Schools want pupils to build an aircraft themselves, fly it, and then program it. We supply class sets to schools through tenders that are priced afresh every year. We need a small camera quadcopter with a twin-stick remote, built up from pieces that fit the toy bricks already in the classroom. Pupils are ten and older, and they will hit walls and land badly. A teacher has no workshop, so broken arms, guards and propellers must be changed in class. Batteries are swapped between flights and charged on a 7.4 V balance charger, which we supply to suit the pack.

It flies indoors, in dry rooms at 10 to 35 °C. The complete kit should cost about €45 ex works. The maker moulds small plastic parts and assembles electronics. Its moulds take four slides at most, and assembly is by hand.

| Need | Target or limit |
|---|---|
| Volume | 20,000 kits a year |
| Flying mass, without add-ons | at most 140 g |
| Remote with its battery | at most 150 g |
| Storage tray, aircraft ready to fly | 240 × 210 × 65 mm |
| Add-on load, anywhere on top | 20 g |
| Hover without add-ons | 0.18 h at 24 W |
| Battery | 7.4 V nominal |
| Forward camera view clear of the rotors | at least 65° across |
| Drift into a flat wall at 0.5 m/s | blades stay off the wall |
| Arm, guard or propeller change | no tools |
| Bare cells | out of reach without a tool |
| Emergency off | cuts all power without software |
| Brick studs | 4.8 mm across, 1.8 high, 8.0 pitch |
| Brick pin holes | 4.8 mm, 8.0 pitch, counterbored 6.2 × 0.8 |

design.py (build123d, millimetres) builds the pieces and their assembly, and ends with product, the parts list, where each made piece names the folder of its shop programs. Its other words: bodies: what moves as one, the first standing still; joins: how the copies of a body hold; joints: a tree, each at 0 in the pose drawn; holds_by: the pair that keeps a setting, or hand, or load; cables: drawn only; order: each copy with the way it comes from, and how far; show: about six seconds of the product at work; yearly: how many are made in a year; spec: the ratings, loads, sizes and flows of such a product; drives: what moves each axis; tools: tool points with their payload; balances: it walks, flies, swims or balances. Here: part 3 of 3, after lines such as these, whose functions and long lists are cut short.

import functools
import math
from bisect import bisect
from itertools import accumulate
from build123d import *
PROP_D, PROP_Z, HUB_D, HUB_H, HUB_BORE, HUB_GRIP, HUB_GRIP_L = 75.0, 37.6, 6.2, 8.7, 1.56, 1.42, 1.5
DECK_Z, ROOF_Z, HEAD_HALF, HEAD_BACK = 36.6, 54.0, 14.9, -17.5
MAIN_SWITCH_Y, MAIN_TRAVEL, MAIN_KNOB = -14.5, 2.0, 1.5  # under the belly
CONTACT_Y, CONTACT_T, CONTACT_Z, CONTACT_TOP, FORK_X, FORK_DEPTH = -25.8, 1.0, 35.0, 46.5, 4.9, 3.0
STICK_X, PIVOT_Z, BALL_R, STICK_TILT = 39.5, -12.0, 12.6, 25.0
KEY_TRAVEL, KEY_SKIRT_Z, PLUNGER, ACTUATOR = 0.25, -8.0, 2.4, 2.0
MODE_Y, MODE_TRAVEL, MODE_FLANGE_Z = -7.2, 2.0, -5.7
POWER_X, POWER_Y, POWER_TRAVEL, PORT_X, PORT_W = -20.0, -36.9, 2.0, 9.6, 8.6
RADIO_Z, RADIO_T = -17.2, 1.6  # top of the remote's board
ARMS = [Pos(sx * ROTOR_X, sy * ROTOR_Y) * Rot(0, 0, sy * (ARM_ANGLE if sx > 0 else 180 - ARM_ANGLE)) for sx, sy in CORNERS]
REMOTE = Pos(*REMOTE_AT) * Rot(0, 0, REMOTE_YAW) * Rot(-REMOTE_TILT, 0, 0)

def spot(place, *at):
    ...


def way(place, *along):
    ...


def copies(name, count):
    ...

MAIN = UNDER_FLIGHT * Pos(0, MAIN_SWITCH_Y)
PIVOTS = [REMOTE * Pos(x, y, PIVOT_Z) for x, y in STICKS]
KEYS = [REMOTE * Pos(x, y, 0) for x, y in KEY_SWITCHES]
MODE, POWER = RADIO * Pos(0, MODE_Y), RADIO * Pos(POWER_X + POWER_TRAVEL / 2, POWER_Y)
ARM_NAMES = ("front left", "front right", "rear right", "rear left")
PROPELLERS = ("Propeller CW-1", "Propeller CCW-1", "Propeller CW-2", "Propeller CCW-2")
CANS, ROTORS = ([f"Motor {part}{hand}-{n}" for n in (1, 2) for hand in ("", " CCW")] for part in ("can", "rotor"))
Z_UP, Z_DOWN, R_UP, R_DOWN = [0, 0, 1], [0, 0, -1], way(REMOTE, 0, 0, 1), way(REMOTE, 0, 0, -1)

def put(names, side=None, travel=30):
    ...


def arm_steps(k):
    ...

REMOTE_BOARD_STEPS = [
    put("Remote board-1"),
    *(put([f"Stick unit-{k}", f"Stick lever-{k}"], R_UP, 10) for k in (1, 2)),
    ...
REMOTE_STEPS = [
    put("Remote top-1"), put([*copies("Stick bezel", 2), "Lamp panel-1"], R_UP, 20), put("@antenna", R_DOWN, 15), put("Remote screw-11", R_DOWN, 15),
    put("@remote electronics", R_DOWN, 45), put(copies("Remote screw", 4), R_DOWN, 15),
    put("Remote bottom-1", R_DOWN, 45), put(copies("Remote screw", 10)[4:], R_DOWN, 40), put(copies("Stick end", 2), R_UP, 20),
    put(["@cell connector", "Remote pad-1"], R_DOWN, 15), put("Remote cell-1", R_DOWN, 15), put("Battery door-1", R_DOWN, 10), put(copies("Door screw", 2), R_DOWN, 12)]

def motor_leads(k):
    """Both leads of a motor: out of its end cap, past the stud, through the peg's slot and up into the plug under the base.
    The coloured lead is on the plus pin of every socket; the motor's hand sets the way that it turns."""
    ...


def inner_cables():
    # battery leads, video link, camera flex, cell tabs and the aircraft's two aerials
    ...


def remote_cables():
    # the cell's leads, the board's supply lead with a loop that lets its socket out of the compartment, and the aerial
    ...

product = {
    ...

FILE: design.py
    "joints": [
        *({"name": name, "type": "hinge", "on": "frame", "moves": f"{name} rotor", "at": spot(arm, 0, 0, PROP_Z), "axis": Z_UP} for name, arm in zip(ARM_NAMES, ARMS)),
        # each stick is a two-axis gimbal, which springs back to the middle and can't turn about its own axis
        *({"name": f"{name} stick", "type": "ball", "on": "frame", "moves": f"{name} stick", "at": spot(pivot, 0, 0, 0), "axis": R_UP,
           "range": [-STICK_TILT, STICK_TILT], "holds_by": [f"Stick lever-{k + 1}", f"Stick unit-{k + 1}"]}
          for k, (name, pivot) in enumerate(zip(("left", "right"), PIVOTS))),
        *({"name": f"key {k + 1}", "type": "slide", "on": "frame", "moves": f"key {k + 1}", "at": spot(place, 0, 0, RADIO_Z + 2), "axis": R_DOWN, "range": [0, KEY_TRAVEL],
           "holds_by": [f"Key plunger-{k + 1}", f"Key switch-{k + 1}"]} for k, place in enumerate(KEYS)),
        {"name": "mode", "type": "slide", "on": "frame", "moves": "mode lever", "at": spot(MODE, 0, 0, 3), "axis": way(REMOTE, 1, 0, 0), "range": [-MODE_TRAVEL, MODE_TRAVEL], "holds_by": ["Mode actuator-1", "Mode switch-1"]},
        {"name": "power", "type": "slide", "on": "frame", "moves": "power slider", "at": spot(POWER, 0, 0, 2.4), "axis": way(REMOTE, 1, 0, 0), "range": [0, POWER_TRAVEL], "holds_by": ["Power actuator-1", "Power switch-1"]},
        {"name": "main switch", "type": "slide", "on": "frame", "moves": "main knob", "at": spot(MAIN, 0, 0, 2.5), "axis": [0, 1, 0], "range": [0, MAIN_TRAVEL], "holds_by": ["Main actuator-1", "Main switch-1"]}],
    # Direct drive: each rotor gives 33 g at 16,000 rpm and 1.8 mN m, a little more than hover takes, 41 g at 2.2 mN m with the payload on the worst stud, and about 60 g at 21,000 rpm and 3.3 mN m at full throttle
    "drives": [{"joint": name, "by": [CANS[k], ROTORS[k]], "rated": 0.0023, "peak": 0.0033, "speed": 21000 * 6, "brake": False} for k, name in enumerate(ARM_NAMES)],
    "tools": [{"on": "Battery top-1", "at": [0, 0, ROOF_Z], "payload_kg": 0.02}],
    # Battery rail: two cells in series, 7.4 V, 3.3 A in hover and about 7.5 A peak; through the pack's 12 A fuse and protection switches, two
    #   6 A blades a pole, the contact board and two 20 AWG leads to the flight board. There Q5 (SiS415DNT, soft start) feeds the planes. The main
    #   switch under the belly, 17 below the blades, works its gate and cuts the motors and all else without firmware; the pack is changed unloaded.
    #   The pack is charged off the aircraft in the kit's balance charger, an accessory that isn't drawn, through the same keyed socket; its middle
    #   tap has a 0.2 A resettable fuse. The aircraft's USB port is for data; a TVS array guards it, and another the remote's.
    # Motors: two clockwise and two anticlockwise, 1.8 A peak each from the battery rail, switched by Q1 to Q4 (SiS454DN, with flyback diodes), through
    #   a 2 A plug and a pair of 0.8 leads in the arm's trough. An INA185 amplifier reads each one's current at a 20 milliohm shunt (0.4 V/A), and the
    #   controller stops all four when one draws over 2.5 A for 0.2 s (blocked, it takes 4 A). They have no brake or encoder.
    # 3.3 V rail: step-down converter U5 on the flight board, 2 A, about 0.4 A drawn; it feeds the controller, the amplifiers, the motion and pressure
    #   sensors (I2C), the flow sensor and radio (SPI), four module ports, and the video board through the four-wire link.
    # 2.0 V rail: regulator U7, 10 mA, for the flow sensor's core.
    # Camera: 2.8 V, 40 mA and 1.2 V, 60 mA from the video board's two regulators, through its flex; a still is held in the processor's 8 MB PSRAM.
    # Remote: one cell, 3.7 V, 60 mA, through the plug in its compartment, the board's lead and the power slider to a 3.3 V regulator; charged from USB at 0.26 A.
    #   Sticks, keys and mode lever are inputs of its controller. The stop is a key that the firmware obeys by turning all four motor switches off.
    "cables": [*(lead for k in range(4) for lead in motor_leads(k)), *inner_cables(), *remote_cables()],
    "order": [
        {"group": "flight controller", "steps": [
            put("Flight board-1"), put([*copies("Motor socket", 4), "Flow sensor-1"], Z_DOWN, 10), put(["Main switch-1", "Main actuator-1"], Z_DOWN, 10),
            put("Link socket-1", Z_UP, 6), put(copies("Grommet", 4), Z_UP, 6), put(copies("Spacer", 4), Z_UP, 6)]},
        {"group": "video electronics", "steps": [
            put("Video board-1"), put("Link socket-2", [0, 1, 0], 8), put("Link plug-2", Z_DOWN, 8), put("Camera module-1", [0, -1, 0], 8), put("Camera lens-1", [0, -1, 0], 8)]},
        # the contact board's two leads are soldered to it and to the flight board on the bench, and it goes into the tray lying on that board
        {"group": "battery contacts", "steps": [put("Contact board-1"), put("Battery header-1", [0, 1, 0], 10)]},
        {"group": "canopy", "steps": [put("Top shell-1"), put("Lens ring-1", [0, -1, 0], 8)]},
        {"group": "pack electronics", "steps": [put("Pack board-1"), put("Battery socket-1", [0, -1, 0], 10)]},
        {"group": "cell stack", "steps": [put("Cell-1"), put("Cell-2", Z_UP, 10), put("Pack pad-1", Z_UP, 10)]},
        # the tabs are soldered to the pack's board on the bench, and both go into the case together
        {"group": "battery", "steps": [put("Battery bottom-1"), put(["@pack electronics", "@cell stack"], Z_UP, 20), put("Battery top-1", Z_UP, 20)]},
        {"group": "antenna", "steps": [put("Antenna sleeve-1"), put("Antenna cover-1", R_DOWN, 5)]},
        # the cell is plugged in outside the remote, and the mated pair is then pushed between its ribs
        {"group": "cell connector", "steps": [put("Cell socket-1"), put("Cell plug-1", way(REMOTE, 0, -1, 0), 8)]},
        *(arm_steps(k) for k in range(4)),
        {"group": "remote electronics", "steps": REMOTE_BOARD_STEPS}, {"group": "remote", "steps": REMOTE_STEPS},
        put("Base tray-1"), put("Barometer foam-1", Z_UP, 15), put("@flight controller", Z_UP, 20), put("@video electronics", Z_UP, 15),
        # the link is plugged in and the contact board stood up in the open tray; the canopy carries no wire
        {"put": ["Link plug-1"], "path": [[0, -3.2, 0], [0, 0, 6]]}, put("@battery contacts", Z_UP, FORK_DEPTH + 0.3),
        put("@canopy", Z_UP), put(copies("Base screw", 6), Z_DOWN, 20),
        *(put(f"@arm {k + 1}", Z_DOWN, 30) for k in range(4)), put(copies("Motor plug", 4), Z_DOWN, 10),
        put(copies("Guard", 2), Z_UP, 35), put(PROPELLERS, Z_UP, 12), put("@battery", [0, 1, 0], 65), put("@remote", Z_UP, 80)],
    "show": [
        {"move": {"power": POWER_TRAVEL, "main switch": MAIN_TRAVEL}, "seconds": 0.5},
        {"move": {"key 1": KEY_TRAVEL, "mode": MODE_TRAVEL}, "seconds": 0.4},
        *({"move": {**{name: (1 if k % 2 else -1) * turns * 360 for k, name in enumerate(ARM_NAMES)}, **sticks}, "seconds": seconds, "steady": True} for turns, seconds, sticks in (
            (2, 1.2, {"key 1": 0, "left stick.tilt": 22}), (6, 1.3, {"left stick.tilt": 0, "right stick.tilt": 22}),
            (10, 1.3, {"left stick.lean": -20, "right stick.tilt": 0, "right stick.lean": 20}), (13, 1.3, {"left stick.lean": 0, "right stick.lean": 0})))],
    # 126 g for the aircraft; the remote's 135 g is an estimate
    "spec": {"grams": 126 + 135, "volts": 7.4, "watts": 24, "run_hours": 0.18},
}
